**Background**

A supplier of automation components sells to machine builders, who fit its units into their own assembly and loading machines. It needs a pneumatic parallel gripper with a built-in swivel, to pick up a part, turn it by up to half a turn and set it down. A gripper bolted to a separate rotary unit is too long for these machines, and hoses that flex in every cycle are their commonest failure.

**Goals**

- Grip with 115 N, both jaws together, at 6 bar; 4 mm of travel for each jaw; payload 0.4 kg.
- Include fingers for parts 74 to 78 mm wide, with 35 mm of free depth.
- Swivel 180° with 0.5 Nm at 6 bar, at up to 720°/s. The machine builder can limit the turn to 90°.
- End positions adjustable by 2° either way, repeating within 0.1°.
- Regreasing of the jaw slides in the machine.
- 800 units a year.

**Constraints**

- Fixed housing: within a bay 50 mm wide and 40 mm deep. Head without fingers: 65 mm wide, jaws open.
- Length: 125 mm without fingers, 175 mm with them. Mass: 650 g with fingers.
- Loads: 960 N pull along the swivel axis, 10 Nm tilting moment on the swivel, 300 N pull on one jaw.
- Air at 3 to 8 bar from two external 5/2 valves, through M5 ports or through the end face without hoses.
- Machine side: two M4 screws 35 mm apart and, 28 mm from them, two 3 mm dowels 35 mm apart.
- Finger side: two M3 screws 8 mm apart in each jaw, with 5 mm centring sleeves.
- Position sensing by 4 mm round magnetic switches.
- Indoor use up to 80 °C, protection IP40.

The maker builds pneumatic handling units. It has CNC milling and turning, grinding, honing and an assembly bench with leak testing. Its suppliers cover casting, moulding, extrusion, sheet metal, gear cutting, heat treatment, coating and standard machine elements.

The designer's answer:

**What the turn and the grip demand**

The swivel must give 0.5 Nm after friction, so the drive needs clearly more in theory. The pull of 960 N and the tilt of 10 Nm size the bearings. The payload is mild: 115 N at a friction of 0.1 holds 11.5 N, against a weight of 3.9 N. The harder demand is to put two air drives into a 50 mm bay without a hose to the turning head.

**Two pistons on one axis**

A rack and pinion is the usual swivel drive. Its pinion must let a hollow shaft through, so it is at least 12 mm across. Half a turn then takes 18.8 mm of travel. Travel, teeth, two 5 mm piston heads and two 3 mm caps add up to 54 mm, too wide for the bay. A rotary vane would fit, but its rectangular vane needs a special seal with corners. I choose a ring piston round the shaft, which seals with O-rings in a housing 42 mm wide.

The grip piston could sit in the head, but its air would then have to cross the swivel. I put it in the base, with a 5 mm rod up through the hollow shaft. All four air ports stay on fixed metal.

**Turning 10 mm of stroke into 180°**

The bore is 25 mm and the shaft 8 mm, so 441 mm² × 0.6 MPa = 264 N. Two follower rollers run in left-hand grooves of 20 mm lead in the shaft's barrel. That gives 264 N × 20 mm / 2π = 0.84 Nm. A lead of 10 mm would halve the stroke, but gives 0.42 Nm, too little even without friction. I estimate 0.59 Nm after seals, followers and bearings.

The piston must not turn. A steel sleeve screwed into it has two straight slots, which run along rollers on pins in the housing walls.

**Holding the head**

A double-row angular contact bearing, 12 × 21 × 7 mm, sits in the housing's neck. The shaft's tail runs in a brass divider about 50 mm lower, so 10 Nm put about 200 N on each support. With both drives at 8 bar the bearing sees 960 + 441 × 0.8 + 346 × 0.8 = 1,590 N of pull. At an axial factor of 0.76, plus 200 N radially, that makes 1.4 kN against a static rating of about 1.9 kN. The snap ring over it bears on a groove 0.3 mm deep: 1,590 N on about 20 mm² is 80 MPa, against the aluminium's yield strength of about 275 MPa.

**Ending the turn on steel**

A hardened T-shaped stop hangs from the swivel plate. Its leg meets an M3 adjusting screw in one housing lug at 0° and another at 180°, 16.5 mm from the axis. It is struck from both sides, so any play would show in the end positions. I therefore press it, 10.04 mm wide, into a 10 mm notch.

A second stop on the plate's front ends the turn at 90°; fitted to the rear, it gives 90 to 180°. Only one side of it is struck, so slip-fit dowels will do and the user can take it off.

There are no dampers. I estimate the blow on the end stop at up to 1.1 kN. On a leg 5 × 7 mm, 4 mm from its root, that bends with 1,100 × 4 / 29 = 150 MPa. The 90° stop's leg, cut back to 5.7 mm, gets 185 MPa. With a third more at the root's fillet, both stay under the steel's fatigue strength of about 500 MPa.

**Gripping through a turning shaft**

The grip bore of 21 mm gives 196 N closing, because the rod takes part of the area, and 208 N opening. I count on 183 N after seal drag.

If this piston turned with the rod, its seal would drag by about 0.1 Nm, and its end face, pressed on the stop, by another 208 N × 0.1 × 5.4 mm = 0.1 Nm. So the piston only slides. Closing, it pulls the rod through a thrust ball bearing; opening, it pushes on a small hard pivot.

In the head, the rod lifts a wedge with a slanted T on each flank. Each T hooks into a jaw, so one piece drives both jaws both ways and keeps them centred. Bell cranks would need slotted eyes with line contact; the wedge bears on faces. It moves 5 mm for 4 mm of jaw travel, so 183 N give 229 N without friction. The target needs an efficiency of 50%. Flanks at a friction of 0.1 pass 82%, so the guides must pass 61%. That is tight: a part at the fingertips sits 57 mm above the guides, so 57.5 N press each end of about 20 mm of guide with 164 N. The 33 N of friction leave 64%. With a 20 mm bore the guides would have to pass 68%, and the fingertips would get only 108 N.

**Jaws, cover and fingers**

The jaws are T-shaped slides with 0.06 mm of play in the head's slot. A steel sheet covers the wedge. The jaw necks reach under it, and meet its edge when fully open, so the gap stays at 0.47 mm.

The fingers' inner faces stand 72 mm apart closed and 80 mm open, which puts the 74 to 78 mm parts inside the stroke.

**Air and switches**

The M5 ports are in the front of the housing, and drilled passages lead from them to the four chambers. Those that rise beside the grip bore stand 13 mm from the axis; at 12.5 mm their wall would be down to 0.35 mm. Each line also has an M3 port with an O-ring seat in the underside, plugged when not used. Both pistons carry ring magnets, read through the aluminium by switches in two slots along the front. The magnets sit in elastic glue, since their seats grow with heat and the brittle rings don't. No cable reaches the head.

**Made from bar**

At 800 a year no piece repays a mould or a casting die.

- Housing and head are milled aluminium, anodised; both cylinders are honed. Every air seal that is pushed into a bore or over a shaft meets a 20° ramp, and the wall stands back where a piston seal passes an air hole.
- Shaft, jaws, wedge, stops and pins are case-hardening steel, ground where they slide or locate. Rollers are bearing steel.
- Divider, rod bush and grip piston are turned brass, the end disc bronze.
- The cover is laser-cut stainless sheet.

Bearings, bushes, magnets, O-rings, dowels, key, rings, grease nipple, check valve and screws are bought.

**Assembly and service**

1. Build piston, sleeve, shaft and followers as one unit and slide it into the body from below. Fit the bearing and its snap ring from above.
2. Fit the cam pins from the sides, then the divider.
3. Fit spacer, key, swivel plate and ring nut.
4. Hook the jaws on the wedge, hold them half open and slide the head over all three. Add the rod bush and screw the head on.
5. Feed the rod up with its piston and screw it into the wedge. Close with end disc and base cover.
6. Fit cover plate, fingers and 90° stop, trim the stops and test for leaks.

A nipple in the head's rear takes grease. The cam pins have a puller thread.

**Check against the brief**

- Grip force 115 N: to be measured at the fingertips. I estimate 229 N × 0.82 × 0.64 = 120 N there, but the 4% to spare hangs on a guessed friction. If it falls short, the jaws need a low-friction coating.
- Jaw travel 4 mm: met.
- Payload 0.4 kg: met for holding, as 120 N at a friction of 0.1 holds 12 N against 3.9 N; to be tested while swivelling.
- Fingers: met, 72 to 80 mm, 39.5 mm free depth.
- Swivel 180° or 90°: met.
- Torque 0.5 Nm: to be tested; 0.59 Nm estimated.
- 720°/s: to be tested with throttles and full payload.
- Adjustment: met, 3° either way. Repeatability: to be tested.
- Regreasing: met.
- 800 a year: needs no moulds or dies, but the machining hours must still be set against the shop's capacity.
- Housing: met, 42 × 32 mm. Head without fingers, jaws open: met, 59 mm.
- Length: met, 110.3 mm over the cover screws, or 111.9 mm if the centring sleeves stay in the jaws; 158 mm with fingers.
- Mass: met, about 570 g.
- 960 N and 10 Nm: met by calculation, as above.
- 300 N on a jaw: met. Crowded onto the outer 9 mm of both slot lips it presses with 2 × 300 / (4.1 × 9) = 16 MPa. The slot's wall, 5 × 6.5 mm outside the screw counterbore, sees about 23 MPa; the 7075 alloy yields at about 500 MPa.
- Air feed, mounting and finger interfaces: met, with M5 and end-face ports, M4 and dowel holes 35 mm apart in rows 28 mm apart, and M3 holes 8 mm apart. Magnetic switches: they fit the slots; their switching points are to be tested.
- 3 to 8 bar: to be tested at 3 bar, where I estimate only 0.2 Nm.
- 80 °C: to be tested, chiefly the glued magnets.
- IP40: met, as gaps of 0.47 mm at the cover and 0.4 mm under the swivel plate keep out a 1 mm wire.

The bare stops rely on throttles set to suit the load. This stays open until the blow is measured at 720°/s with full payload; above 1.1 kN they need dampers. I accept these weak spots. The walls between the air drillings and both cylinders are down to 0.85 mm, the wall between a riser and an M4 mounting thread to 0.7 mm, and the walls beside the head's screw counterbores to 0.75 mm. Only 0.1 mm parts the tapping hole of the jaw-opening port from the milled crescent that leads its air into the bore. Both hold the same air, so a breakthrough there leaks nothing, but its burr must come off before assembly.

One more I don't accept: neither drive holds once its air is gone, so a gripped part can drop on someone's hand. Each module therefore comes with a pilot-operated check valve, to be fitted in the closing line close to the module and piloted from the opening line. It has a manual vent for the pressure that it traps. The trapped air is little, so how long it holds a part past the seals is to be tested. The swivel has no such valve, so the head can still turn; the buyer must be asked whether its lines need check valves too.

design.py (build123d, millimetres) builds the pieces and their assembly, and ends with product, the parts list, where each made piece names the folder of its shop programs. Its other words: bodies: what moves as one, the first standing still; joins: how the copies of a body hold; joints: a tree, each at 0 in the pose drawn; after: joints that move first; stops: copies that meet at the end of a range; loops: pins that close a linkage; couples: gears, screws, belts and cables; order: each copy with the way it comes from, and how far; show: about six seconds of the product at work; stands: false if it is held, hung or bolted down; mounted: what a wall, door or bench holds; comes_out: pulls right out; yearly: how many are made in a year; spec: the ratings, loads, sizes and flows of such a product; drives: what moves each axis; tools: tool points with their payload; tolerances: datums, sizes and fits that matter, by piece. Part 1 of 2:

FILE: design.py
"""Pneumatic grip-and-swivel module: a wedge-hook parallel gripper on a helical-cam swivel drive.

Sizes are given in the module's own frame: Z from the base to the fingers, X across the wide face,
Y from the switch ribs to the mounting face."""
import math

from build123d import *


# ---------------------------------------------------------------- fits, holes and seals
PLAY = 0.04  # of a running or slip fit; it comes off the shaft
LEAD = 0.3  # lead-in chamfer
TIGHT = 0.02  # dowel holes are reamed so much under to hold a pin, and so much over to slip on it
DRILL_POINT = 140
PITCH = {2.5: 0.45, 3: 0.5, 4: 0.7, 5: 0.8, 12: 1, 14: 1, 20: 1}
CLEARANCE = {2.5: 2.9, 3: 3.4}  # ISO 273
STILL = {1: (0.8, 1.3), 1.5: (1.2, 2)}  # O-ring cord: depth and width of its groove, for a squeeze of 20%
MOVING = {1: (0.87, 1.2), 1.5: (1.3, 2)}  # 13%, so that their drag leaves the rated torque
SEAL_RAMP, SEAL_MOUTH = 20, 0.8  # ISO 3601-2: an air seal goes over a ramp of 20 degrees, that opens by so much on the diameter
RAMP_L = round(SEAL_MOUTH / 2 / math.tan(math.radians(SEAL_RAMP)), 1)

# ---------------------------------------------------------------- housing outline
WIDTH, DEPTH = 42, 28
RIBS_W, RIB_H, RIB_PITCH = 11.5, 4, 5  # three ribs stand beside and between two switch slots
SWITCH_D, SWITCH_MOUTH = 4.2, 3.2  # C-slots for 4 mm round magnetic switches, which clamp under the lips
SWITCH_Y = -(DEPTH + RIB_H) / 2
PORT, PORT_DEPTH = 5, 5.5  # M5 air ports, for 4 mm push-in fittings and throttles
RISER_X, RISER_Y = 13, 10.4  # swivel air crosses the joint of base and body here
SCREW_X, BASE_SCREW_Y = 17.5, 5.5  # the columns of screws, dowels and mounting holes
DOWEL, DOWEL_IN = 2.5, 4
DOWEL_SLOT_L, DOWEL_SLOT_W, DOWEL_SLOT_DEPTH = 3, DOWEL + PLAY, DOWEL_IN + 0.3  # of two dowels, one slips into a hole and the other into a slot that points at it
LOCATING, LOCATING_DEPTH = 3, 4  # 3 H7, for the machine's dowels

# ---------------------------------------------------------------- base cover
BASE_H = 20
GRIP_BORE, GRIP_FLOOR = 21, 3
GRIP_MOUTH, GRIP_BORE_TOP = GRIP_BORE + SEAL_MOUTH, 14.1  # wider than the piston's seal where the closing air comes in
GRIP_PORT_X, GRIP_PORT_Z = 12.6, 5.5
GRIP_RISER_X, GRIP_RISER_Y = 12.85, -2  # the upright drillings keep their walls to the bore, the base screws and the machine's dowels
GRIP_FEED = 1.8
SCALLOP_D, SCALLOP_W = 12, 1.5  # crescents that open the drillings into the bore
SCALLOP_Z = {-1: 4.8, 1: 15.4}  # by side: below the piston to open, above it to close
AUX, AUX_DEPTH, AUX_SEAT, AUX_SEAT_DEPTH = 3, 4.5, 5, 0.8  # M3 alternative ports with seats for O-rings 3 x 1
RISER_SEAT, RISER_SEAT_DEPTH = 6, 0.8
CAP_BORE, BASE_CAP_DEPTH = 5, 4.5  # counterbores of the base screws

# ---------------------------------------------------------------- body; heights from its underside
BODY_H, NECK_D, NECK_H = 52, 24, 7.6
NECK_TOP = BODY_H + NECK_H
LUG_FRONT, LUG_REAR, LUG_BLEND, LUG_EDGE = 4, 9.5, 2.6, 0.6
NOTCH_X, NOTCH_Z, NOTCH_R = 13, 48, 3
ADJUST_X, ADJUST_Z = 16.5, 56
SWIVEL_PORT_X, SWIVEL_PORT_Z, SWIVEL_FEED = 15, 9, 2.5
MOUNT_Z, MOUNT_CAP, MOUNT_CAP_DEPTH = 16, 5.8, 3.5  # M3 cap screws from the front
MOUNT, MOUNT_DEPTH, LOCATING_Z = 4, 8, 44  # or M4 from the rear
SEAT_D, SEAT_H = 26.4, 1.2  # of the divider's flange
SWIVEL_BORE, SWIVEL_BORE_TOP, PORT_RELIEF_W = 25, 48, 2.6
COLLAR_BORE, COLLAR_SEAL_Z, RECESS_D, RECESS_H = 14.6, 49.2, 18, 0.2  # the recess keeps the bearing's shoulder off its inner ring
BEARING_ID, BEARING_OD, BEARING_W, BEARING_Z = 12, 21, 7, 50.7  # 3801, two rows of balls in angular contact
SNAP_D, SNAP_T, SNAP_B, SNAP_GROOVE_W = 21.6, 1, 1.75, 1.1  # snap ring SB 21
SNAP_GROOVE_Z = BEARING_Z + BEARING_W + SNAP_T + PLAY - SNAP_GROOVE_W
RISER_D, CROSS_D, BALL_D, BALL_DEPTH = 3.6, 2, 2.5, 2.2
CROSS_Z = {1: SWIVEL_PORT_Z, -1: 27.5}  # by side: below the piston to return, above it to turn
CROSS_DEPTH = 15.5
PIN_Z, PIN_BORE, PIN_NOSE, PIN_SEAT_X = 36, 8, 6, 17.5
CLIP_X, CLIP_D, CLIP_T, CLIP_GROOVE_W = 19.4, 8.4, 0.8, 0.9  # DIN 472, bore 8
BASE_THREAD = 5.3

# ---------------------------------------------------------------- swivel drive
SWIVEL_ANGLE, SWIVEL_STROKE = 180, 10
CAM_LEAD = SWIVEL_STROKE * 360 / SWIVEL_ANGLE
SHAFT_D, SHAFT_Z = 8, 20.5
SHAFT_BORE, SHAFT_TOP_BORE, SHAFT_STEP_Z = 5.3, 5.8, 40  # drilled from both ends
SHAFT_END, SHAFT_THREAD, SHAFT_THREAD_L = 70.3, 12, 5.5
CAM_D, CAM_ROOT, CAM_GROOVE_W, CAM_CONE = 16, 10, 7, 30  # the barrel's ends are cones, so that its ribs run out thick
CAM_FOOT, CAM_TOP, RUN_OUT_D, RUN_OUT_R = 20, 42.8, CAM_ROOT - 0.2, 0.5
CONE_SLOPE = math.tan(math.radians(CAM_CONE)) / 2  # rise for each millimetre of diameter
COLLAR_Z, RACE_D = BASE_H + SWIVEL_BORE_TOP - SHAFT_Z, 14.5
SHAFT_SEAT_Z = BASE_H + BEARING_Z - SHAFT_Z
SHAFT_SEAT_D, SHAFT_SEAT_L = BEARING_ID + 0.005, BEARING_W - 0.2  # k5
HUB_KEY_W, HUB_KEY_L, HUB_KEY_SUNK = 3, 6, 1.8  # DIN 6885 A
SLEEVE_D, SLEEVE_BORE, SLEEVE_H = 24, CAM_D + 0.4, 23.5
SPIGOT, SPIGOT_L, RELIEF_W = 20, 5.5, 1.5
PISTON_Z, PISTON_H, PISTON_D, PISTON_TOP_D = 36.5, 13, SWIVEL_BORE - 0.2, 23
PISTON_BOSS_H, PISTON_LAND_TOP, PISTON_BORE = 3.5, 9.5, SHAFT_D + 0.1
PISTON_SEAL_Z, PISTON_INNER_SEAL_Z = 6.8, 1.7
SWIVEL_MAGNET = (22, 16, 3)
MAGNET_PLAY = 0.5  # in both magnets' bores: their seats grow with heat, and the brittle rings don't
MAGNET_BOSS_D = SWIVEL_MAGNET[1] - MAGNET_PLAY
SLEEVE_Z = PISTON_Z + PISTON_H - SPIGOT_L
FOLLOWER_Z, FOLLOWER_X, CROWN = 58, CAM_ROOT / 2 + 0.1, 0.008  # at 0 degrees; the crown keeps the load off the rollers' edges
FOLLOWER_BUSH = (4.5, 3, 3)  # wrapped bush, lined with PTFE
FOLLOWER_SEAT, FOLLOWER_RECESS, FOLLOWER_HEAD, FOLLOWER_HEAD_X, FOLLOWER_HEAD_H = 7, 8.5, 7.8, 11, 0.6
ROLLER_D, ROLLER_BORE, ROLLER_W, ROLLER_X = 4.5, 3, 2.4, 9.55
GUIDE_W, GUIDE_X, GUIDE_SPARE = ROLLER_D + 2 * PLAY, ROLLER_X - 0.15, 1  # the sleeve's straight slots
PULLER, PULLER_DEPTH = 3, 3.3
DIVIDER_SPIGOT_H, DIVIDER_H = 3.2, 9.2
DIVIDER_Z = BASE_H - DIVIDER_SPIGOT_H
DIVIDER_FLOOR, DIVIDER_ROD_SEAL_Z, DIVIDER_SHAFT_SEAL_Z, DIVIDER_LOW_SEAL_Z, DIVIDER_HIGH_SEAL_Z = 3.3, 1.55, 6, 1.5, 7
NUT_D, NUT_FLANGE_H, NUT_H, NUT_HEX = 20.7, 3, 5, 17

# ---------------------------------------------------------------- swivel plate and stops
PLATE_Z, PLATE_H, HEAD_DEPTH = 80, 6, 24
SPACER_H = PLATE_Z - BASE_H - BEARING_Z - BEARING_W
HUB_KEYWAY_W, HUB_KEYWAY_TO = HUB_KEY_W + TIGHT, 7.4
STOP_T, STOP_LEG_W, STOP_LEG_L, STOP_BLEND = 7, 5, 7.4, 1.6
END_STOP_W, END_STOP_R = 10, 1.5
END_STOP_TIGHT = 0.04  # in its notch
QUARTER_STOP_W, QUARTER_STOP_R, PEG_HOLE, PEG_X = 12, 2.5, DOWEL + 0.03, 4
PEG_LEAD = 0.2  # the quarter stop's two pegs are hardened dowels, pressed into it
QUARTER_RELIEF, RELIEF_R = 1.3, 1  # clears the neck over the whole trim
STOP_SCREW, STOP_SCREW_L, SLOTTED_HEAD_D, SLOTTED_RIM = 2.5, 12, 4.7, 0.4  # ISO 2009
STOP_THREAD = STOP_SCREW_L - STOP_T + 0.7
HEAD_SCREW_Y = 8.75  # midway between the T-slot and the head's face
HEAD_DOWELS = [(12, -8), (-12, -8)]  # the head fits one way round only

# ---------------------------------------------------------------- head; heights from its underside
HEAD_Z, HEAD_H, HEAD_STEP, HEAD_L, HEAD_R, HEAD_CORNER = PLATE_Z + PLATE_H, 23, 7, 50, 1, 1.2
SLOT_W, SLOT_Z, SLOT_H, SLOT_NECK = 11, 11.5, 6, 6.8
POCKET_L, POCKET_Z, POCKET_R = 29, 9.8, 2.6  # room for the wedge
END_NOTCH_W, END_NOTCH_X = 5, 22
HEAD_CAP, HEAD_CAP_Z = 5, 4
CROSS_CAP, CROSS_CAP_DEPTH, HEAD_LOCATING_X = 5.5, 15, 12.5  # cross holes, in which the head screws show, and two holes 3 H7
GREASE_Z, PURGE_X, PLUG_HEAD_D, PLUG_HEAD_H = 15, 4, 5.4, 1.2
NIPPLE_D, NIPPLE_L, NIPPLE_SUNK, GREASE_HOLE = 3.5, 4, 0.3, 2
NUT_BORE, BUSH_FLANGE_D, BUSH_FLANGE_H, BUSH_D, BUSH_H = 21, 17.5, 1.5, 10, 4.7
BUSH_ROD_SEAL_Z, BUSH_SEAL_Z = 1.4, 3.3
HEAD_BORES = ((NUT_BORE, NUT_H + 0.1), (BUSH_FLANGE_D + 0.5, NUT_H + BUSH_FLANGE_H + 0.1), (BUSH_D, POCKET_Z))
COVER_L, COVER_W, COVER_T, COVER_R, COVER_SCREW_Y, COVER_HOLE = 17.5, 20, 1, 2.5, 7, 3.8
COVER_SCREW_L, COVER_THREAD, COVER_SINK_D = 5, 4.6, 5

# ---------------------------------------------------------------- jaws and wedge; X from the axis, jaws closed
JAW_STROKE, GRIP_STROKE = 4, 5
SLOPE = JAW_STROKE / GRIP_STROKE
WEDGE_ANGLE = math.degrees(math.atan(SLOPE))
JAW_PLAY, JAW_LEAD = 0.06, 0.4
JAW_Z = HEAD_Z + SLOT_Z + JAW_PLAY / 2
JAW_TOP = 110
JAW_W, JAW_GUIDE_H, JAW_NECK, JAW_H = SLOT_W - JAW_PLAY, SLOT_H - JAW_PLAY, 6.5, JAW_TOP - JAW_Z
JAW_END, JAW_PAD_X, JAW_NOSE_H = 25.5, 9.5, 11
JAW_NOSE_X, RAMP_X = 2.5, 12.5  # the slanted T-slot's floor starts at RAMP_X
JAW_NECK_X = COVER_L / 2 - JAW_STROKE  # the open jaw still reaches the cover plate's edge, and keeps chips off the wedge
HOOK_T, HOOK_PLAY, WEB_W = 2.5, 0.06, 3
LASH = 0.1  # the piston runs so much further each way, to take up the play of hooks and coupling
FINGER_SCREW, FINGER_SCREWS_X, JAW_THREAD = 3, (14, 22), 6.3
CENTRING_D, CENTRING_L, CENTRING_SEAT = 5, 4, 2.1  # 5 H7 seats for centring sleeves
WEDGE_Z, WEDGE_H, WEDGE_L, WEDGE_W, WEDGE_GROOVE_W = 96.2, 7.4, 24, 6.5, 2.8
HOOK_SLOT, WEB_SLOT = WEDGE_W + 0.3, WEB_W + 0.4
STUD, STUD_L, STUD_RELIEF, WEDGE_THREAD, WEDGE_LEAD = 3, 4.5, 1.1, 5.3, 0.1

# ---------------------------------------------------------------- grip piston
ROD_D, ROD_THREAD = 5, 6.5
THRUST_D, THRUST_H, THRUST_PLAY = 10, 4, 0.04  # F5-10M thrust ball bearing
PIVOT_D, PIVOT_H, PIVOT_HEX, PIVOT_HEAD_H, PIVOT_STUD_L = 3.5, 0.3, 8, 1.8, 5.5  # the piston screw
DISC_BOSS_D, DISC_BOSS_H, DISC_FLANGE_H, DISC_FLOOR = 9, 0.4, 0.8, 1.4
DISC_THREAD, DISC_NOTCH_W, DISC_NOTCH_X = 14, 3.2, 7.4
GRIP_MAGNET = (19, DISC_THREAD + MAGNET_PLAY, 2)
DISC_Z, DISC_H = GRIP_FLOOR + LASH, DISC_FLOOR + PIVOT_HEAD_H + THRUST_H + THRUST_PLAY
GRIP_PISTON_Z = DISC_Z + DISC_BOSS_H + DISC_FLANGE_H + GRIP_MAGNET[2] + 0.1  # the disc seats on its nose, not on the magnet
GRIP_PISTON_D, GRIP_PISTON_H = GRIP_BORE - 0.1, DIVIDER_Z - LASH - GRIP_STROKE - GRIP_PISTON_Z
GRIP_BOSS_D, GRIP_SEAL_Z, GRIP_WEB_Z = 15, 1.8, DISC_Z + DISC_H - GRIP_PISTON_Z
ROD_Z = DISC_Z + DISC_FLOOR + PIVOT_HEAD_H + THRUST_PLAY / 2
ROD_L = WEDGE_Z - ROD_Z

# ---------------------------------------------------------------- fingers
FOOT_X, FINGER_X, FINGER_T, FINGER_L, FOOT_H = 10.5, 42, 6, 48, 8.5
FINGER_FRONT, FINGER_REAR, FOOT_REAR = -7, 6.5, 8.5
FINGER_CAP, FINGER_CAP_DEPTH, FINGER_EDGE = 6.2, 3.8, 0.3

AXIS_HEIGHT = FINGER_X
SIDES = (1, -1)


# ================================================================ features
def tapped(d, depth):
    """The steps of a blind tapped hole."""
    return (d, depth), (d - PITCH[d], depth + 2 * PITCH[d])


def reamed(d, depth):
    """The steps of a blind reamed hole."""
    return (d, depth), (round(d - 0.2, 1), depth + 0.6)


def facing(x, y, z, way):
    """A place on a face whose outward normal is way; its local Y runs up a side face."""
    across = {"+X": (0, 1, 0), "-X": (0, -1, 0), "+Y": (-1, 0, 0), "-Y": (1, 0, 0), "+Z": (1, 0, 0), "-Z": (1, 0, 0)}[way]
    normal = tuple(int(way[0] + "1") * (axis == way[1]) for axis in "XYZ")
    return Plane((x, y, z), x_dir=across, z_dir=normal).location


def narrow(side, y, z, x=WIDTH / 2):
    """A place on the narrow face of that side."""
    return facing(side * x, y, z, "+X" if side > 0 else "-X")


def chamfered(profile):
    """The corners (diameter, z) of a turned profile; a third number chamfers that corner."""
    corners = []
    for k, (d, z, *edge) in enumerate(profile):
        if not edge:
            corners.append((d, z))
            continue
        for other in (profile[k - 1], profile[(k + 1) % len(profile)]):
            part = edge[0] / math.hypot((other[0] - d) / 2, other[1] - z)
            corners.append((d + (other[0] - d) * part, z + (other[1] - z) * part))
    return corners


def section(profile):
    """The half section of a turned profile."""
    return Face(Wire.make_polygon([(d / 2, 0, z) for d, z in chamfered(profile)]))


def outline(corners):
    """A sketch through the corners (x, y); a third number rounds that corner."""
    with BuildSketch() as sketch:
        Polygon(*[c[:2] for c in corners], align=None)
        for x, y, *radius in corners:
            if radius:
                fillet(sketch.vertices().sort_by_distance((x, y, 0))[0], radius[0])
    return sketch.sketch


def bevelled(x0, y0, x1, y1, edge):
    """The corners of a rectangle, each cut off by edge."""
    return [(x0 + edge, y0), (x1 - edge, y0), (x1, y0 + edge), (x1, y1 - edge), (x1 - edge, y1), (x0 + edge, y1), (x0, y1 - edge), (x0, y0 + edge)]


def outer_gland(bore, groove, z):
    """Root diameter, start and end of an O-ring's groove on a piston."""
    depth, width = groove
    return bore - 2 * depth, z - width / 2, z + width / 2


def inner_gland(shaft, groove, z):
    """Root diameter, start and end of an O-ring's groove round a shaft."""
    depth, width = groove
    return shaft - PLAY + 2 * depth, z - width / 2, z + width / 2


class Drilled(BasePartObject):
    """A stepped hole into the face at each location: (diameter, depth) of each step."""

    def __init__(self, *steps, lead=0, point=True):
        profile, top = [(0, 0)], 0
        if lead:
            profile, top = profile + [(steps[0][0] + 2 * lead, 0)], lead
        for d, depth in steps:
            profile += [(d, -top), (d, -depth)]
            top = depth
        tip = point * steps[-1][0] / 2 / math.tan(math.radians(DRILL_POINT / 2))
        super().__init__(Solid.revolve(section(profile + [(0, -top - tip)]), 360, Axis.Z), mode=Mode.SUBTRACT)


class Bore(BasePartObject):
    """A turned room along Z, by the corners (diameter, z) of its wall."""

    def __init__(self, wall):
        super().__init__(Solid.revolve(section([(0, wall[0][1]), *wall, (0, wall[-1][1])]), 360, Axis.Z), mode=Mode.SUBTRACT)


class Groove(BasePartObject):
    """A groove round Z, from a face of diameter d to its root."""

    def __init__(self, d, root, start, end):
        super().__init__(Solid.revolve(section([(d, start), (root, start), (root, end), (d, end)]), 360, Axis.Z), mode=Mode.SUBTRACT)


def housing_section():
    """Body and base cover share one outline."""
    with BuildSketch() as sketch:
        Rectangle(WIDTH, DEPTH)
        with Locations((0, SWITCH_Y)):
            Rectangle(RIBS_W, RIB_H)
        with Locations(*SWITCH_SLOTS):
            Circle(SWITCH_D / 2, mode=Mode.SUBTRACT)
            Rectangle(SWITCH_MOUTH, RIB_H, align=(Align.CENTER, Align.MAX), mode=Mode.SUBTRACT)
    return sketch.sketch


def neck_section(blend=LUG_BLEND):
    """The neck, with a stop lug to each side."""
    with BuildSketch() as sketch:
        Circle(NECK_D / 2)
        with Locations((0, (LUG_FRONT + LUG_REAR) / 2)):
            Rectangle(WIDTH, LUG_REAR - LUG_FRONT)
        fillet([v for v in sketch.vertices() if abs(v.X) < NECK_D / 2 and v.Y > 0], blend)
    return sketch.sketch


ON_FLOOR = (Align.CENTER, Align.CENTER, Align.MIN)
BASE_SCREWS = [(sx * SCREW_X, sy * BASE_SCREW_Y) for sx in SIDES for sy in SIDES]
HEAD_SCREWS = [(sx * SCREW_X, sy * HEAD_SCREW_Y) for sx in SIDES for sy in SIDES]
COLUMNS = [(side * SCREW_X, 0) for side in SIDES]
SWITCH_SLOTS = [(side * RIB_PITCH / 2, SWITCH_Y) for side in SIDES]
RISERS = [(side * RISER_X, RISER_Y) for side in SIDES]
AUX_PORTS = RISERS + [(side * GRIP_RISER_X, GRIP_RISER_Y) for side in SIDES]


# ================================================================ housing
DOWEL_TIGHT, DOWEL_FREE = reamed(DOWEL - TIGHT, DOWEL_IN), reamed(DOWEL + TIGHT, DOWEL_SLOT_DEPTH)
LOCATING_HOLE, PEG_SEAT = reamed(LOCATING, LOCATING_DEPTH), reamed(PEG_HOLE, DOWEL_SLOT_DEPTH)
BALL_SEAT = reamed(BALL_D - 0.03, BALL_DEPTH)
NIPPLE_SEAT = reamed(NIPPLE_D - 0.03, NIPPLE_L + NIPPLE_SUNK)
GRIP_RISER_TOP = {side: z + SCALLOP_W + 0.3 for side, z in SCALLOP_Z.items()}
RISER_TOP = {side: z + 0.4 for side, z in CROSS_Z.items()}
# Where a piston's seal passes an air hole on its way in, the wall stands back from it.
GRIP_WALL = [(GRIP_MOUTH + SEAL_MOUTH, BASE_H), (GRIP_MOUTH, BASE_H - RAMP_L), (GRIP_MOUTH, GRIP_BORE_TOP + RAMP_L), (GRIP_BORE, GRIP_BORE_TOP), (GRIP_BORE, GRIP_FLOOR)]
SWIVEL_MOUTH, RELIEF_LOW, RELIEF_HIGH = SWIVEL_BORE + SEAL_MOUTH, CROSS_Z[1] - PORT_RELIEF_W / 2, CROSS_Z[1] + PORT_RELIEF_W / 2
PORT_RELIEF = [(SWIVEL_BORE, RELIEF_LOW - RAMP_L), (SWIVEL_MOUTH, RELIEF_LOW), (SWIVEL_MOUTH, RELIEF_HIGH), (SWIVEL_BORE, RELIEF_HIGH + RAMP_L)]
SWIVEL_WALL = [(SEAT_D, 0), (SEAT_D, SEAT_H), (SWIVEL_MOUTH, SEAT_H), (SWIVEL_BORE, SEAT_H + RAMP_L), *PORT_RELIEF, (SWIVEL_BORE, SWIVEL_BORE_TOP)]
PIN_RAMP = [(PIN_NOSE + SEAL_MOUTH, PIN_SEAT_X - WIDTH / 2), (PIN_NOSE, PIN_SEAT_X - RAMP_L - WIDTH / 2)]
COLLAR_GLAND = inner_gland(RACE_D, MOVING[1], COLLAR_SEAL_Z)


def dowel_slot(x, y):
    """The room of a slot along X in a piece's underside, with its lead-in; it takes up the error in two dowels' distance."""
    with BuildPart() as slot:
        with BuildSketch(Plane((x, y, 0))):
            SlotOverall(DOWEL_SLOT_L, DOWEL_SLOT_W)
        extrude(amount=DOWEL_SLOT_DEPTH)
        with BuildSketch(Plane((x, y, 0))):
            SlotOverall(DOWEL_SLOT_L + 2 * LEAD, DOWEL_SLOT_W + 2 * LEAD)
        extrude(amount=LEAD, taper=45)
    return slot.part


def make_base_cover():
    """Closes the body from below, and is the grip cylinder."""
    with BuildPart() as base:
        extrude(housing_section(), BASE_H)
        Bore(GRIP_WALL)
        # Grip air: from each port along Y to an upright drilling, and through a crescent into the bore.
        for side in SIDES:
            with Locations(facing(side * GRIP_PORT_X, -DEPTH / 2, GRIP_PORT_Z, "-Y")):
                Drilled(*tapped(PORT, PORT_DEPTH), (GRIP_FEED, DEPTH / 2 + GRIP_RISER_Y))
            with Locations(facing(side * GRIP_RISER_X, GRIP_RISER_Y, 0, "-Z")):
                Drilled((AUX - PITCH[AUX], GRIP_RISER_TOP[side]))
            with Locations((side * (GRIP_RISER_X - SCALLOP_D / 2), GRIP_RISER_Y, SCALLOP_Z[side])):
                Cylinder(SCALLOP_D / 2, SCALLOP_W, align=ON_FLOOR, mode=Mode.SUBTRACT)
        # Swivel air passes straight through, from the alternative ports to the body.
        with Locations(*[(x, y, BASE_H) for x, y in RISERS]):
            Drilled((RISER_SEAT, RISER_SEAT_DEPTH), (AUX - PITCH[AUX], BASE_H), point=False)
        with Locations(*[facing(x, y, 0, "-Z") for x, y in AUX_PORTS]):
            Drilled((AUX_SEAT, AUX_SEAT_DEPTH), (AUX, AUX_DEPTH), point=False)
        with Locations(*[facing(x, y, 0, "-Z") for x, y in BASE_SCREWS]):
            Drilled((CAP_BORE, BASE_CAP_DEPTH), (CLEARANCE[2.5], BASE_H), point=False)
        with Locations(*[(x, y, BASE_H) for x, y in COLUMNS]):
            Drilled(*DOWEL_TIGHT, lead=LEAD)
        with Locations(*[facing(x, y, 0, "-Z") for x, y in COLUMNS]):
            Drilled(*LOCATING_HOLE, lead=LEAD)
    return base.part


def make_body():
    """The swivel cylinder, with the bearing's neck and the two stop lugs on top."""
    with BuildPart() as body:
        extrude(housing_section(), BODY_H)
        extrude(neck_section(), NECK_TOP)
        chamfer(body.faces().sort_by(Axis.Z)[-1].edges(), LUG_EDGE)
        # Room for a socket on the adjusting screws' nuts.
        with BuildSketch(Plane.XZ.offset(-DEPTH / 2)):
            with Locations(*[(side * (NOTCH_X + WIDTH / 4), NOTCH_Z + BODY_H / 2) for side in SIDES]):
                RectangleRounded(WIDTH / 2, BODY_H, NOTCH_R)
        extrude(amount=DEPTH / 2 - LUG_REAR, mode=Mode.SUBTRACT)
        with Locations(*[facing(side * ADJUST_X, LUG_REAR, ADJUST_Z, "+Y") for side in SIDES]):
            Drilled((3, LUG_REAR - LUG_FRONT), point=False)
        # One stepped bore: divider seat, cylinder, collar seal, bearing seat.
        Bore(SWIVEL_WALL)
        with Locations((0, 0, NECK_TOP)):
            Drilled((BEARING_OD, NECK_TOP - BEARING_Z), (RECESS_D, NECK_TOP - BEARING_Z + RECESS_H), (COLLAR_BORE, NECK_TOP - SWIVEL_BORE_TOP), lead=LEAD, point=False)
        Groove(0, *COLLAR_GLAND)
        Groove(0, SNAP_D, SNAP_GROOVE_Z, SNAP_GROOVE_Z + SNAP_GROOVE_W)
        for side in SIDES:
            # Seat of a cam pin. Its seal is on the nose, and passes clear of the circlip's groove.
            with Locations(narrow(side, 0, PIN_Z)):
                Drilled((PIN_BORE, WIDTH / 2 - PIN_SEAT_X), (PIN_NOSE, WIDTH / 4), lead=0.2, point=False)
                Bore(PIN_RAMP)
                Groove(0, CLIP_D, CLIP_X - WIDTH / 2, CLIP_X + CLIP_GROOVE_W - WIDTH / 2)
            # Swivel air: from the port along Y, up the riser, and through a cross drilling that a ball closes.
            with Locations(facing(side * SWIVEL_PORT_X, -DEPTH / 2, SWIVEL_PORT_Z, "-Y")):
                Drilled(*tapped(PORT, PORT_DEPTH), (SWIVEL_FEED, DEPTH / 2 + RISER_Y))
            with Locations(facing(side * RISER_X, RISER_Y, 0, "-Z")):
                Drilled((RISER_D, RISER_TOP[side]))
            with Locations(narrow(side, RISER_Y, CROSS_Z[side])):
                Drilled(*BALL_SEAT, (CROSS_D, CROSS_DEPTH))
            # Mounting: M3 from the front, or M4 and dowels from the rear.
            with Locations(facing(side * SCREW_X, -DEPTH / 2, MOUNT_Z, "-Y")):
                Drilled((MOUNT_CAP, MOUNT_CAP_DEPTH), (MOUNT - PITCH[MOUNT], DEPTH), point=False)
            with Locations(facing(side * SCREW_X, DEPTH / 2, MOUNT_Z, "+Y")):
                Drilled((MOUNT, MOUNT_DEPTH), point=False)
            with Locations(facing(side * SCREW_X, DEPTH / 2, LOCATING_Z, "+Y")):
                Drilled(*LOCATING_HOLE, lead=LEAD)
        with Locations(*[facing(x, y, 0, "-Z") for x, y in BASE_SCREWS]):
            Drilled(*tapped(2.5, BASE_THREAD))
        with Locations(facing(*COLUMNS[0], 0, "-Z")):
            Drilled(*DOWEL_FREE, lead=LEAD)
        add(dowel_slot(*COLUMNS[1]), mode=Mode.SUBTRACT)
    return body.part


DIVIDER_FLANGE_TOP = DIVIDER_SPIGOT_H + SEAT_H - PLAY
DIVIDER_SPIGOT_D = GRIP_MOUTH - 0.1  # it only seals: the dowels place the base cover
DIVIDER_OUTSIDE = [(DIVIDER_SPIGOT_D, 0, 0.2), (DIVIDER_SPIGOT_D, DIVIDER_SPIGOT_H), (SEAT_D - PLAY, DIVIDER_SPIGOT_H), (SEAT_D - PLAY, DIVIDER_FLANGE_TOP),
                   (SWIVEL_BORE - PLAY, DIVIDER_FLANGE_TOP), (SWIVEL_BORE - PLAY, DIVIDER_H, LEAD)]
DIVIDER_INSIDE = [(SHAFT_D, DIVIDER_H, LEAD), (SHAFT_D, DIVIDER_FLOOR), (ROD_D, DIVIDER_FLOOR, LEAD), (ROD_D, 0, LEAD)]
DIVIDER_GLANDS = [outer_gland(SWIVEL_BORE, STILL[1], DIVIDER_HIGH_SEAL_Z), outer_gland(GRIP_MOUTH, STILL[1], DIVIDER_LOW_SEAL_Z)]
DIVIDER_SHAFT_GLAND, DIVIDER_ROD_GLAND = inner_gland(SHAFT_D, MOVING[1.5], DIVIDER_SHAFT_SEAL_Z), inner_gland(ROD_D, MOVING[1], DIVIDER_ROD_SEAL_Z)


def make_divider():
    """Parts the two cylinders, and guides the shaft's tail and the rod."""
    with BuildPart() as divider:
        revolve(section(DIVIDER_OUTSIDE + DIVIDER_INSIDE), Axis.Z)
        for gland in DIVIDER_GLANDS:
            Groove(SEAT_D, *gland)
        for gland in (DIVIDER_SHAFT_GLAND, DIVIDER_ROD_GLAND):
            Groove(0, *gland)
    return divider.part


# ================================================================ swivel drive
TAIL_D, COLLAR_D = SHAFT_D - PLAY, RACE_D - PLAY
RUN_OUT_Z, COLLAR_RAMP_L = CAM_TOP + (CAM_D - RUN_OUT_D) * CONE_SLOPE, 0.8
SHAFT_TAIL = [(TAIL_D - SEAL_MOUTH, 0), (TAIL_D, RAMP_L), (TAIL_D, CAM_FOOT)]
SHAFT_BARREL = [(CAM_D, CAM_FOOT + (CAM_D - TAIL_D) * CONE_SLOPE), (CAM_D, CAM_TOP), (RUN_OUT_D, RUN_OUT_Z), (RUN_OUT_D, COLLAR_Z)]
SHAFT_COLLAR = [(COLLAR_D, COLLAR_Z), (COLLAR_D, SHAFT_SEAT_Z - COLLAR_RAMP_L), (COLLAR_D - SEAL_MOUTH * COLLAR_RAMP_L / RAMP_L, SHAFT_SEAT_Z)]
SHAFT_HEAD = [(SHAFT_SEAT_D, SHAFT_SEAT_Z), (SHAFT_SEAT_D, SHAFT_SEAT_Z + SHAFT_SEAT_L), (SHAFT_THREAD - PLAY, SHAFT_SEAT_Z + SHAFT_SEAT_L + LEAD), (SHAFT_THREAD - PLAY, SHAFT_END, 0.6)]
SHAFT_INSIDE = [(SHAFT_TOP_BORE, SHAFT_END), (SHAFT_TOP_BORE, SHAFT_STEP_Z), (SHAFT_BORE, SHAFT_STEP_Z - 0.1), (SHAFT_BORE, 0)]
SEAT_RELIEF = (BEARING_ID - 0.4, SHAFT_SEAT_Z, SHAFT_SEAT_Z + 0.8)
CAM_START_Z = FOLLOWER_Z - SHAFT_Z + CAM_LEAD / 4  # where a groove crosses X; the followers stand on Y
HUB_KEY_Z, HUB_KEY_FLOOR = PLATE_Z + HUB_KEY_L / 2 - SHAFT_Z, SHAFT_THREAD / 2 - HUB_KEY_SUNK


def make_hollow_shaft():
    """Carries the head, and the grip rod runs through it. The followers turn it by two left-hand grooves in its barrel."""
    with BuildPart() as shaft:
        with BuildSketch(Plane.XZ) as half:
            Polygon(*[(d / 2, z) for d, z in chamfered(SHAFT_TAIL + SHAFT_BARREL + SHAFT_COLLAR + SHAFT_HEAD + SHAFT_INSIDE)], align=None)
            fillet(half.vertices().sort_by_distance((RUN_OUT_D / 2, COLLAR_Z, 0))[0], RUN_OUT_R)
        revolve(axis=Axis.Z)
        Groove(RACE_D, *SEAT_RELIEF)
        with BuildSketch(facing(-HUB_KEY_FLOOR, 0, HUB_KEY_Z, "-X")):
            SlotOverall(HUB_KEY_L, HUB_KEY_W, rotation=90)
        extrude(amount=HUB_KEY_W, mode=Mode.SUBTRACT)
        low, high = CAM_START_Z - CAM_GROOVE_W / 2, CAM_START_Z + CAM_GROOVE_W / 2
        helix = Edge.make_helix(CAM_LEAD, CAM_LEAD, CAM_D / 2, center=(0, 0, CAM_START_Z), lefthand=True)
        turn = Solid.sweep(section([(CAM_ROOT, low), (CAM_D + 1, low), (CAM_D + 1, high), (CAM_ROOT, high)]), helix, is_frenet=True)
        barrel = Solid.make_cylinder(CAM_D, RUN_OUT_Z - CAM_FOOT, Plane.XY.offset(CAM_FOOT))
        for start in (0, 180):
            for z in (-2 * CAM_LEAD, -CAM_LEAD, 0):
                add(Pos(0, 0, z) * Rot(0, 0, start) * turn & barrel, mode=Mode.SUBTRACT)
    return shaft.part


SLEEVE_OUTSIDE = [(SPIGOT, 0, 0.6), (SPIGOT, SPIGOT_L), (SLEEVE_D, SPIGOT_L), (SLEEVE_D, SLEEVE_H, 0.2)]
SLEEVE_INSIDE = [(SLEEVE_BORE, SLEEVE_H, LEAD), (SLEEVE_BORE, 0)]
SPIGOT_RELIEF = (SPIGOT - 1.4, SPIGOT_L - RELIEF_W, SPIGOT_L)
GUIDE_END_Z = BASE_H + PIN_Z - SLEEVE_Z - GUIDE_SPARE  # the centre of each slot's round end


def make_cam_sleeve():
    """Carries the two followers. Its straight slots run along the cam pins' rollers, so that it and its piston never turn."""
    with BuildPart() as sleeve:
        revolve(section(SLEEVE_OUTSIDE + SLEEVE_INSIDE), Axis.Z)
        Groove(SPIGOT, *SPIGOT_RELIEF)
        with BuildSketch(*[narrow(side, 0, GUIDE_END_Z, GUIDE_X) for side in SIDES]):
            SlotCenterPoint((0, SLEEVE_H / 2), (0, 0), GUIDE_W)
        extrude(amount=SLEEVE_D, mode=Mode.SUBTRACT)
        with Locations(*[facing(0, side * SLEEVE_D / 2, FOLLOWER_Z - SLEEVE_Z, way) for side, way in zip(SIDES, ("+Y", "-Y"))]):
            Drilled((FOLLOWER_RECESS, SLEEVE_D / 2 - FOLLOWER_HEAD_X), (FOLLOWER_SEAT, SLEEVE_D / 2), point=False)
    return sleeve.part


FOLLOWER_BORE, FOLLOWER_W, FOLLOWER_LEAD = FOLLOWER_BUSH[0] - TIGHT, FOLLOWER_BUSH[2], 0.15
FOLLOWER_JOURNAL_L, FOLLOWER_HEAD_Z = FOLLOWER_W + 0.1, FOLLOWER_HEAD_X - FOLLOWER_X
FOLLOWER_JOURNAL_D, FOLLOWER_SHANK_D = FOLLOWER_BUSH[1] - 0.01, FOLLOWER_SEAT + 0.03  # h6 in the bush; pressed into the sleeve
FOLLOWER_OUTSIDE = [(FOLLOWER_JOURNAL_D, 0, 0.2), (FOLLOWER_JOURNAL_D, FOLLOWER_JOURNAL_L), (FOLLOWER_SHANK_D, FOLLOWER_JOURNAL_L, 0.2), (FOLLOWER_SHANK_D, FOLLOWER_HEAD_Z),
                    (FOLLOWER_HEAD, FOLLOWER_HEAD_Z), (FOLLOWER_HEAD, FOLLOWER_HEAD_Z + FOLLOWER_HEAD_H)]


def make_follower_pin():
    """Pressed into the sleeve from outside, up to its head, with its roller on."""
    with BuildPart() as pin:
        revolve(section([(0, 0)] + FOLLOWER_OUTSIDE + [(0, FOLLOWER_HEAD_Z + FOLLOWER_HEAD_H)]), Axis.Z)
    return pin.part


def tread_radius(z):
    """A follower roller's radius at z from its inner end: that which lies on the groove's flank, steeper near the axis, less the crown."""
    x, rise, aside = FOLLOWER_X + 0.05 + z, CAM_LEAD / (2 * math.pi), 0
    for _ in range(10):
        lean = math.atan(rise * x / (x**2 + aside**2))
        radius = (CAM_GROOVE_W / 2 - PLAY - rise * math.atan(aside / x)) / math.cos(lean)
        aside = radius * math.sin(lean)
    return radius - CROWN * (2 * z / FOLLOWER_W - 1) ** 2


FOLLOWER_TREAD = [(tread_radius(FOLLOWER_W * k / 6), FOLLOWER_W * k / 6) for k in range(7)]


def make_follower_roller():
    """Tapered to the twist of the groove's flanks, and crowned, so that it bears at its middle."""
    with BuildPart() as roller:
        with BuildSketch(Plane.XZ):
            with BuildLine():
                Spline(*FOLLOWER_TREAD)
                Polyline(FOLLOWER_TREAD[-1], (0, FOLLOWER_W), (0, 0), FOLLOWER_TREAD[0])
            make_face()
        revolve(axis=Axis.Z)
        with Locations(facing(0, 0, 0, "-Z")):
            Drilled((FOLLOWER_BORE, FOLLOWER_W), lead=FOLLOWER_LEAD, point=False)
    return roller.part


PISTON_SOCKET_Z = PISTON_H - SPIGOT_L - RELIEF_W
PISTON_CONE_D = PISTON_BORE + (PISTON_SOCKET_Z - PISTON_BOSS_H) / CONE_SLOPE
PISTON_OUTSIDE = [(MAGNET_BOSS_D, 0, LEAD), (MAGNET_BOSS_D, PISTON_BOSS_H), (PISTON_D, PISTON_BOSS_H), (PISTON_D, PISTON_LAND_TOP, 0.5),
                  (PISTON_TOP_D, PISTON_LAND_TOP), (PISTON_TOP_D, PISTON_H, LEAD)]
PISTON_INSIDE = [(SPIGOT, PISTON_H), (SPIGOT, PISTON_SOCKET_Z), (PISTON_CONE_D, PISTON_SOCKET_Z), (PISTON_BORE, PISTON_BOSS_H), (PISTON_BORE, 0)]
PISTON_GLAND, PISTON_INNER_GLAND = outer_gland(SWIVEL_BORE, MOVING[1.5], PISTON_SEAL_Z), inner_gland(SHAFT_D, MOVING[1.5], PISTON_INNER_SEAL_Z)
SOCKET_RELIEF = (SPIGOT + 0.3, PISTON_SOCKET_Z, PISTON_SOCKET_Z + RELIEF_W)


def make_swivel_piston():
    """A ring piston; the shaft guides it. Its top is relieved outside for the upper air hole, and inside for the barrel's cone."""
    with BuildPart() as piston:
        revolve(section(PISTON_OUTSIDE + PISTON_INSIDE), Axis.Z)
        Groove(SWIVEL_BORE, *PISTON_GLAND)
        Groove(0, *PISTON_INNER_GLAND)
        Groove(0, *SOCKET_RELIEF)
    return piston.part


PIN_L, PIN_SHOULDER, JOURNAL_L = CLIP_X + 0.05 - ROLLER_X, PIN_SEAT_X - ROLLER_X, ROLLER_W + 0.1
PIN_OUTSIDE = [(ROLLER_BORE - PLAY, 0, 0.2), (ROLLER_BORE - PLAY, JOURNAL_L), (PIN_NOSE - PLAY, JOURNAL_L, LEAD), (PIN_NOSE - PLAY, PIN_SHOULDER),
               (PIN_BORE - PLAY, PIN_SHOULDER, 0.15), (PIN_BORE - PLAY, PIN_L)]
PIN_SEAL_Z = 4.7
PIN_GLAND = outer_gland(PIN_NOSE, STILL[1], PIN_SEAL_Z)


def make_cam_pin():
    """Holds a roller in the cam sleeve's slot; the thread in its end takes a puller."""
    with BuildPart() as pin:
        revolve(section([(0, 0)] + PIN_OUTSIDE + [(0, PIN_L)]), Axis.Z)
        Groove(PIN_BORE, *PIN_GLAND)
        with Locations((0, 0, PIN_L)):
            Drilled(*tapped(PULLER, PULLER_DEPTH))
    return pin.part


def make_cam_roller():
    with BuildPart() as roller:
        Cylinder(ROLLER_D / 2, ROLLER_W, align=ON_FLOOR)
        Hole(ROLLER_BORE / 2)
    return roller.part


SPACER_OUTSIDE = [(RACE_D, 0), (RACE_D, SPACER_H)]
SPACER_INSIDE = [(SHAFT_THREAD + 0.1, SPACER_H, LEAD), (SHAFT_THREAD + 0.1, 0, LEAD)]


def make_spacer():
    """Sets the gap between the neck and the swivel plate."""
    with BuildPart() as spacer:
        revolve(section(SPACER_OUTSIDE + SPACER_INSIDE), Axis.Z)
    return spacer.part


NUT_OUTSIDE = [(NUT_D, 0), (NUT_D, NUT_H)]
NUT_INSIDE = [(SHAFT_THREAD, NUT_H), (SHAFT_THREAD, 0)]
NUT_GLAND = outer_gland(NUT_BORE, STILL[1], NUT_FLANGE_H / 2)


def make_ring_nut():
    """Clamps plate, spacer and inner ring on the shaft, with the thread of a KM 1 bearing nut; its O-ring closes the head from below."""
    with BuildPart() as nut:
        revolve(section(NUT_OUTSIDE + NUT_INSIDE), Axis.Z)
        Groove(NUT_BORE, *NUT_GLAND)
        with BuildSketch(Plane.XY.offset(NUT_FLANGE_H)):
            Circle(NUT_BORE / 2)
            RegularPolygon(NUT_HEX / 2, 6, major_radius=False, mode=Mode.SUBTRACT)
        extrude(amount=NUT_H, mode=Mode.SUBTRACT)
    return nut.part


def make_swivel_plate():
    """Keyed to the shaft; it carries the head and the stops."""
    with BuildPart() as plate:
        Box(WIDTH, HEAD_DEPTH, PLATE_H, align=ON_FLOOR)
        with Locations((WIDTH / 2, 0, 0)):
            Box(2 * STOP_T, END_STOP_W, PLATE_H, align=ON_FLOOR, mode=Mode.SUBTRACT)
        with Locations((0, 0, PLATE_H), facing(0, 0, 0, "-Z")):
            Drilled((SHAFT_THREAD, PLATE_H), lead=LEAD, point=False)
        with Locations((-HUB_KEYWAY_TO / 2, 0, 0)):
            Box(HUB_KEYWAY_TO, HUB_KEYWAY_W, PLATE_H, align=ON_FLOOR, mode=Mode.SUBTRACT)
        with Locations(*[(x, y, PLATE_H) for x, y in HEAD_SCREWS]):
            Drilled((2.5, PLATE_H), point=False)
        with Locations(*[(x, y, PLATE_H) for x, y in HEAD_DOWELS]):
            Drilled(*DOWEL_TIGHT, lead=LEAD)
        with Locations(facing(WIDTH / 2 - STOP_T, 0, PLATE_H / 2, "+X")):
            Drilled(*tapped(STOP_SCREW, STOP_THREAD))
        # The quarter stop goes on the front for 0 to 90 degrees, or on the rear for 90 to 180.
        for face in (facing(0, -HEAD_DEPTH / 2, PLATE_H / 2, "-Y"), facing(0, HEAD_DEPTH / 2, PLATE_H / 2, "+Y")):
            with Locations(face):
                Drilled((STOP_SCREW, HEAD_DEPTH / 2), point=False)
                with GridLocations(2 * PEG_X, 0, 2, 1):
                    Drilled(*PEG_SEAT, lead=LEAD)
    return plate.part


def stop_corners(width, radius):
    """A stop's T, about its screw."""
    half = [(STOP_LEG_W / 2, -PLATE_H / 2 - STOP_LEG_L), (STOP_LEG_W / 2, -PLATE_H / 2 - PLAY, STOP_BLEND), (width / 2, -PLATE_H / 2 - PLAY), (width / 2, PLATE_H / 2 - PLAY, radius)]
    return half + [(-x, *rest) for x, *rest in reversed(half)]


END_STOP_FLANK = (END_STOP_W + END_STOP_TIGHT) / 2
END_STOP_CORNERS = stop_corners(2 * END_STOP_FLANK, END_STOP_R)
QUARTER_STOP_CORNERS = stop_corners(QUARTER_STOP_W, QUARTER_STOP_R)
STOP_SINK_D = SLOTTED_HEAD_D + 2 * SLOTTED_RIM
PEGS = [(side * PEG_X, 0) for side in SIDES]


def make_end_stop():
    """Its leg meets the adjusting screws at 0 and 180 degrees. It is struck from both sides, so it sits tight between the flanks of the plate's notch."""
    with BuildPart() as stop:
        extrude(outline(END_STOP_CORNERS), STOP_T)
        with BuildSketch(Plane.XZ):
            Polygon((END_STOP_FLANK - LEAD, 0), (END_STOP_FLANK, 0), (END_STOP_FLANK, LEAD), align=None)
            mirror(about=Plane.YZ)
        extrude(amount=PLATE_H, both=True, mode=Mode.SUBTRACT)
        with Locations((0, 0, STOP_T)):
            CounterSinkHole(CLEARANCE[STOP_SCREW] / 2, STOP_SINK_D / 2, counter_sink_angle=90)
    return stop.part


def make_quarter_stop():
    """Ends the swivel at 90 degrees; it is taken off for 180. Its two dowels are struck from one side only, so their play is trimmed out. Its leg is set back from the neck."""
    with BuildPart() as stop:
        extrude(outline(QUARTER_STOP_CORNERS), STOP_T)
        with BuildSketch(Plane.YZ):
            with Locations((-PLATE_H / 2 - PLAY, 0)):
                RectangleRounded(2 * STOP_LEG_L, 2 * QUARTER_RELIEF, RELIEF_R, align=(Align.MAX, Align.CENTER))
        extrude(amount=QUARTER_STOP_W, both=True, mode=Mode.SUBTRACT)
        with Locations((0, 0, STOP_T)):
            CounterSinkHole(CLEARANCE[STOP_SCREW] / 2, STOP_SINK_D / 2, counter_sink_angle=90)
        with Locations(*[facing(x, y, 0, "-Z") for x, y in PEGS]):
            Drilled(*DOWEL_TIGHT, lead=PEG_LEAD)
    return stop.part


# ================================================================ gripper
def make_head():
    """The gripper housing: a T-slot for the jaws, over the wedge's pocket."""
    with BuildPart() as head:
        with BuildSketch(Plane.XY.offset(HEAD_STEP)):
            RectangleRounded(HEAD_L, HEAD_DEPTH, HEAD_CORNER)
        extrude(amount=HEAD_H - HEAD_STEP)
        fillet(head.faces().sort_by(Axis.Z)[-1].edges(), HEAD_R)
        Box(WIDTH, HEAD_DEPTH, HEAD_STEP, align=ON_FLOOR)
        with BuildSketch(Plane.YZ):
            with Locations((0, SLOT_Z)):
                Rectangle(SLOT_W, SLOT_H, align=(Align.CENTER, Align.MIN))
                Rectangle(SLOT_NECK, HEAD_H, align=(Align.CENTER, Align.MIN))
        extrude(amount=HEAD_L, both=True, mode=Mode.SUBTRACT)
        with BuildSketch(Plane.XY.offset(POCKET_Z)):
            RectangleRounded(POCKET_L, SLOT_NECK, POCKET_R)
        extrude(amount=SLOT_Z - POCKET_Z, mode=Mode.SUBTRACT)
        with BuildSketch(Plane.XY.offset(HEAD_STEP)):
            with GridLocations(HEAD_L, 0, 2, 1):
                SlotOverall(HEAD_L - 2 * END_NOTCH_X, END_NOTCH_W)
        extrude(amount=SLOT_Z - HEAD_STEP, mode=Mode.SUBTRACT)
        with Locations(facing(0, 0, 0, "-Z")):
            Drilled(*HEAD_BORES, lead=0.5, point=False)
        with Locations(facing(0, 0, HEAD_BORES[1][1], "-Z")):
            Drilled((BUSH_D, 1), lead=LEAD, point=False)
        with Locations(*[(x, y, HEAD_H) for x, y in HEAD_SCREWS]):
            Drilled((HEAD_CAP, HEAD_H - HEAD_CAP_Z), (CLEARANCE[2.5], HEAD_H), point=False)
        with Locations(facing(*HEAD_DOWELS[0], 0, "-Z")):
            Drilled(*DOWEL_FREE, lead=LEAD)
        add(dowel_slot(*HEAD_DOWELS[1]), mode=Mode.SUBTRACT)
        with Locations(*[(0, side * COVER_SCREW_Y, HEAD_H) for side in SIDES]):
            Drilled(*tapped(2.5, COVER_THREAD), lead=LEAD)
        for side in SIDES:
            with Locations(facing(side * SCREW_X, -HEAD_DEPTH / 2, HEAD_STEP, "-Y")):
                Drilled((CROSS_CAP, CROSS_CAP_DEPTH), (CLEARANCE[3], HEAD_DEPTH), point=False)
            with Locations(facing(side * HEAD_LOCATING_X, HEAD_DEPTH / 2, HEAD_STEP, "+Y")):
                Drilled(*LOCATING_HOLE, lead=0.2)
        # Purge air port and second grease hole in front, grease nipple at the rear.
        with Locations(facing(-PURGE_X, -HEAD_DEPTH / 2, GREASE_Z, "-Y")):
            Drilled((PLUG_HEAD_D + 0.1, PLUG_HEAD_H), (3, HEAD_DEPTH / 2), point=False)
        with Locations(facing(PURGE_X, -HEAD_DEPTH / 2, GREASE_Z, "-Y")):
            Drilled((3, HEAD_DEPTH / 2), point=False)
        with Locations(facing(0, HEAD_DEPTH / 2, GREASE_Z, "+Y")):
            Drilled(*NIPPLE_SEAT, (GREASE_HOLE, HEAD_DEPTH / 2), lead=0.2, point=False)
    return head.part


def ramp(z, inward=0):
    """X of the jaws' slanted floor at height z over their underside, or of a face so far inward of it."""
    return RAMP_X - SLOPE * z - inward / math.cos(math.radians(WEDGE_ANGLE))

def band(outer, inner, low, high, lift=0):
    """The corners of a slanted strip between two depths from the ramp, in a piece whose underside is lift over the jaws'."""
    return [(ramp(z + lift, inward), z) for z, inward in ((low, inner), (low, outer), (high, outer), (high, inner))]


JAW_NOSE_Z = (ramp(0, 2 * HOOK_T) - JAW_NOSE_X) / SLOPE


def make_jaw():
    """A T-shaped slide, with a lead-in at both ends; the slanted T-slot in its nose hooks over the wedge."""
    with BuildPart() as jaw:
        with BuildSketch():
            Polygon(*bevelled(JAW_NOSE_X, -JAW_W / 2, JAW_END, JAW_W / 2, JAW_LEAD), align=None)
        extrude(amount=JAW_GUIDE_H)
        with BuildSketch(Plane.XZ):
            Polygon((JAW_NOSE_X, 0), (ramp(0, 2 * HOOK_T), 0), (JAW_NOSE_X, JAW_NOSE_Z), align=None)
            Polygon((JAW_END - JAW_LEAD, 0), (JAW_END, 0), (JAW_END, JAW_LEAD), align=None)
        extrude(amount=JAW_W, both=True, mode=Mode.SUBTRACT)
        with BuildSketch(Plane.XZ):
            Polygon((JAW_NECK_X, JAW_GUIDE_H), (JAW_END, JAW_GUIDE_H), (JAW_END, JAW_H), (JAW_PAD_X, JAW_H), (JAW_PAD_X, JAW_NOSE_H), (JAW_NECK_X, JAW_NOSE_H), align=None)
        extrude(amount=JAW_NECK / 2, both=True)
        for depth, width in ((HOOK_T, HOOK_SLOT), (3 * HOOK_T, WEB_SLOT)):
            with BuildSketch(Plane.XZ):
                Polygon(*band(0, depth, 0, JAW_H), align=None)
            extrude(amount=width / 2, both=True, mode=Mode.SUBTRACT)
        with Locations(*[(x, 0, JAW_H) for x in FINGER_SCREWS_X]):
            Drilled((CENTRING_D, CENTRING_SEAT), *tapped(FINGER_SCREW, JAW_THREAD), lead=0.2)
    return jaw.part


WEDGE_LIFT = WEDGE_Z - JAW_Z
WEDGE_HEEL_Z = (ramp(WEDGE_LIFT, HOOK_PLAY) - WEDGE_L / 2) / SLOPE
WEDGE_TOP_X = ramp(WEDGE_LIFT + WEDGE_H, HOOK_PLAY)
WEDGE_CORNERS = [(-WEDGE_L / 2, 0), (WEDGE_L / 2, 0), (WEDGE_L / 2, WEDGE_HEEL_Z), (WEDGE_TOP_X, WEDGE_H), (-WEDGE_TOP_X, WEDGE_H), (-WEDGE_L / 2, WEDGE_HEEL_Z)]
WEDGE_GROOVE = (HOOK_T - HOOK_PLAY, HOOK_T - HOOK_PLAY + WEDGE_GROOVE_W)


def make_wedge_hook():
    """Grooves in both sides leave a slanted T on each flank: rising, it opens the jaws."""
    with BuildPart() as wedge:
        with BuildSketch(Plane.XZ):
            Polygon(*WEDGE_CORNERS, align=None)
        extrude(amount=WEDGE_W / 2, both=True)
        with BuildSketch(facing(0, -WEB_W / 2, 0, "-Y"), facing(0, WEB_W / 2, 0, "+Y")):
            Polygon(*band(*WEDGE_GROOVE, 0, WEDGE_H, WEDGE_LIFT), align=None)
            mirror(about=Plane.YZ)
        extrude(amount=WEDGE_W, mode=Mode.SUBTRACT)
        with Locations(facing(0, 0, 0, "-Z")):
            Drilled(*tapped(STUD, WEDGE_THREAD), lead=WEDGE_LEAD)
    return wedge.part


ROD_OUTSIDE = [(ROD_D - PLAY, 0, LEAD), (ROD_D - PLAY, ROD_L - RAMP_L), (ROD_D - PLAY - SEAL_MOUTH, ROD_L), (STUD, ROD_L), (STUD, ROD_L + STUD_L, 0.35)]
ROD_RELIEF = (STUD - 0.7, ROD_L, ROD_L + STUD_RELIEF)


def make_grip_rod():
    """Turns with the wedge, and links it to the piston through the hollow shaft; both its threads are tightened to 0.5 Nm, with thread locker."""
    with BuildPart() as rod:
        revolve(section([(0, 0)] + ROD_OUTSIDE + [(0, ROD_L + STUD_L)]), Axis.Z)
        Groove(STUD, *ROD_RELIEF)
        with Locations(facing(0, 0, 0, "-Z")):
            Drilled(*tapped(STUD, ROD_THREAD))
    return rod.part


PIVOT_CORNERS = PIVOT_HEX / math.cos(math.radians(30))
PIVOT_OUTSIDE = [(PIVOT_D, -PIVOT_HEAD_H), (PIVOT_D, PIVOT_H - PIVOT_HEAD_H), (PIVOT_CORNERS, PIVOT_H - PIVOT_HEAD_H), (PIVOT_CORNERS, 0), (STUD, 0), (STUD, PIVOT_STUD_L, 0.35)]
PIVOT_RELIEF = (STUD - 0.7, 0, STUD_RELIEF)


def make_piston_screw():
    """The rod's head in the swivel coupling: closing, the piston pulls on it through the thrust bearing; opening, the end disc pushes on its hard pivot."""
    with BuildPart() as screw:
        revolve(section([(0, -PIVOT_HEAD_H)] + PIVOT_OUTSIDE + [(0, PIVOT_STUD_L)]), Axis.Z)
        Groove(STUD, *PIVOT_RELIEF)
        with BuildSketch():
            Circle(PIVOT_CORNERS)
            RegularPolygon(PIVOT_HEX / 2, 6, major_radius=False, mode=Mode.SUBTRACT)
        extrude(amount=-PIVOT_HEAD_H, mode=Mode.SUBTRACT)
    return screw.part


GRIP_PISTON_OUTSIDE = [(GRIP_PISTON_D, 0, 0.2), (GRIP_PISTON_D, GRIP_PISTON_H - DISC_BOSS_H, LEAD), (GRIP_BOSS_D, GRIP_PISTON_H - DISC_BOSS_H), (GRIP_BOSS_D, GRIP_PISTON_H)]
GRIP_PISTON_INSIDE = [(ROD_D + 0.2, GRIP_PISTON_H), (ROD_D + 0.2, GRIP_WEB_Z), (DISC_THREAD, GRIP_WEB_Z), (DISC_THREAD, 0)]
GRIP_PISTON_GLAND, DISC_RELIEF = outer_gland(GRIP_BORE, MOVING[1.5], GRIP_SEAL_Z), (DISC_THREAD + 0.3, GRIP_WEB_Z - RELIEF_W, GRIP_WEB_Z)


def make_grip_piston():
    """Only slides: the rod turns in it, so that neither its seal nor its stops brake the swivel."""
    with BuildPart() as piston:
        revolve(section(GRIP_PISTON_OUTSIDE + GRIP_PISTON_INSIDE), Axis.Z)
        Groove(GRIP_BORE, *GRIP_PISTON_GLAND)
        Groove(0, *DISC_RELIEF)
    return piston.part


DISC_SHOULDER = DISC_BOSS_H + DISC_FLANGE_H
DISC_OUTSIDE = [(DISC_BOSS_D, 0), (DISC_BOSS_D, DISC_BOSS_H), (GRIP_MAGNET[0], DISC_BOSS_H), (GRIP_MAGNET[0], DISC_SHOULDER),
                (DISC_THREAD - PLAY, DISC_SHOULDER), (DISC_THREAD - PLAY, DISC_H, 0.6)]
DISC_INSIDE = [(THRUST_D + PLAY, DISC_H, LEAD), (THRUST_D + PLAY, DISC_FLOOR)]


def make_end_disc():
    """Screws into the piston, sealed, and shuts the coupling in. It carries the magnet for the jaw switches; its boss lets the air under the piston."""
    with BuildPart() as disc:
        revolve(section([(0, 0)] + DISC_OUTSIDE + DISC_INSIDE + [(0, DISC_FLOOR)]), Axis.Z)
        # Two notches take a face spanner.
        with BuildSketch():
            with GridLocations(GRIP_MAGNET[0] + DISC_NOTCH_W, 0, 2, 1):
                SlotOverall(GRIP_MAGNET[0] + DISC_NOTCH_W - 2 * DISC_NOTCH_X, DISC_NOTCH_W)
        extrude(amount=DISC_SHOULDER, mode=Mode.SUBTRACT)
    return disc.part


BUSH_OUTSIDE = [(BUSH_FLANGE_D, 0), (BUSH_FLANGE_D, BUSH_FLANGE_H, LEAD), (BUSH_D - PLAY, BUSH_FLANGE_H), (BUSH_D - PLAY, BUSH_H, LEAD)]
BUSH_INSIDE = [(ROD_D, BUSH_H, LEAD), (ROD_D, 0, LEAD)]
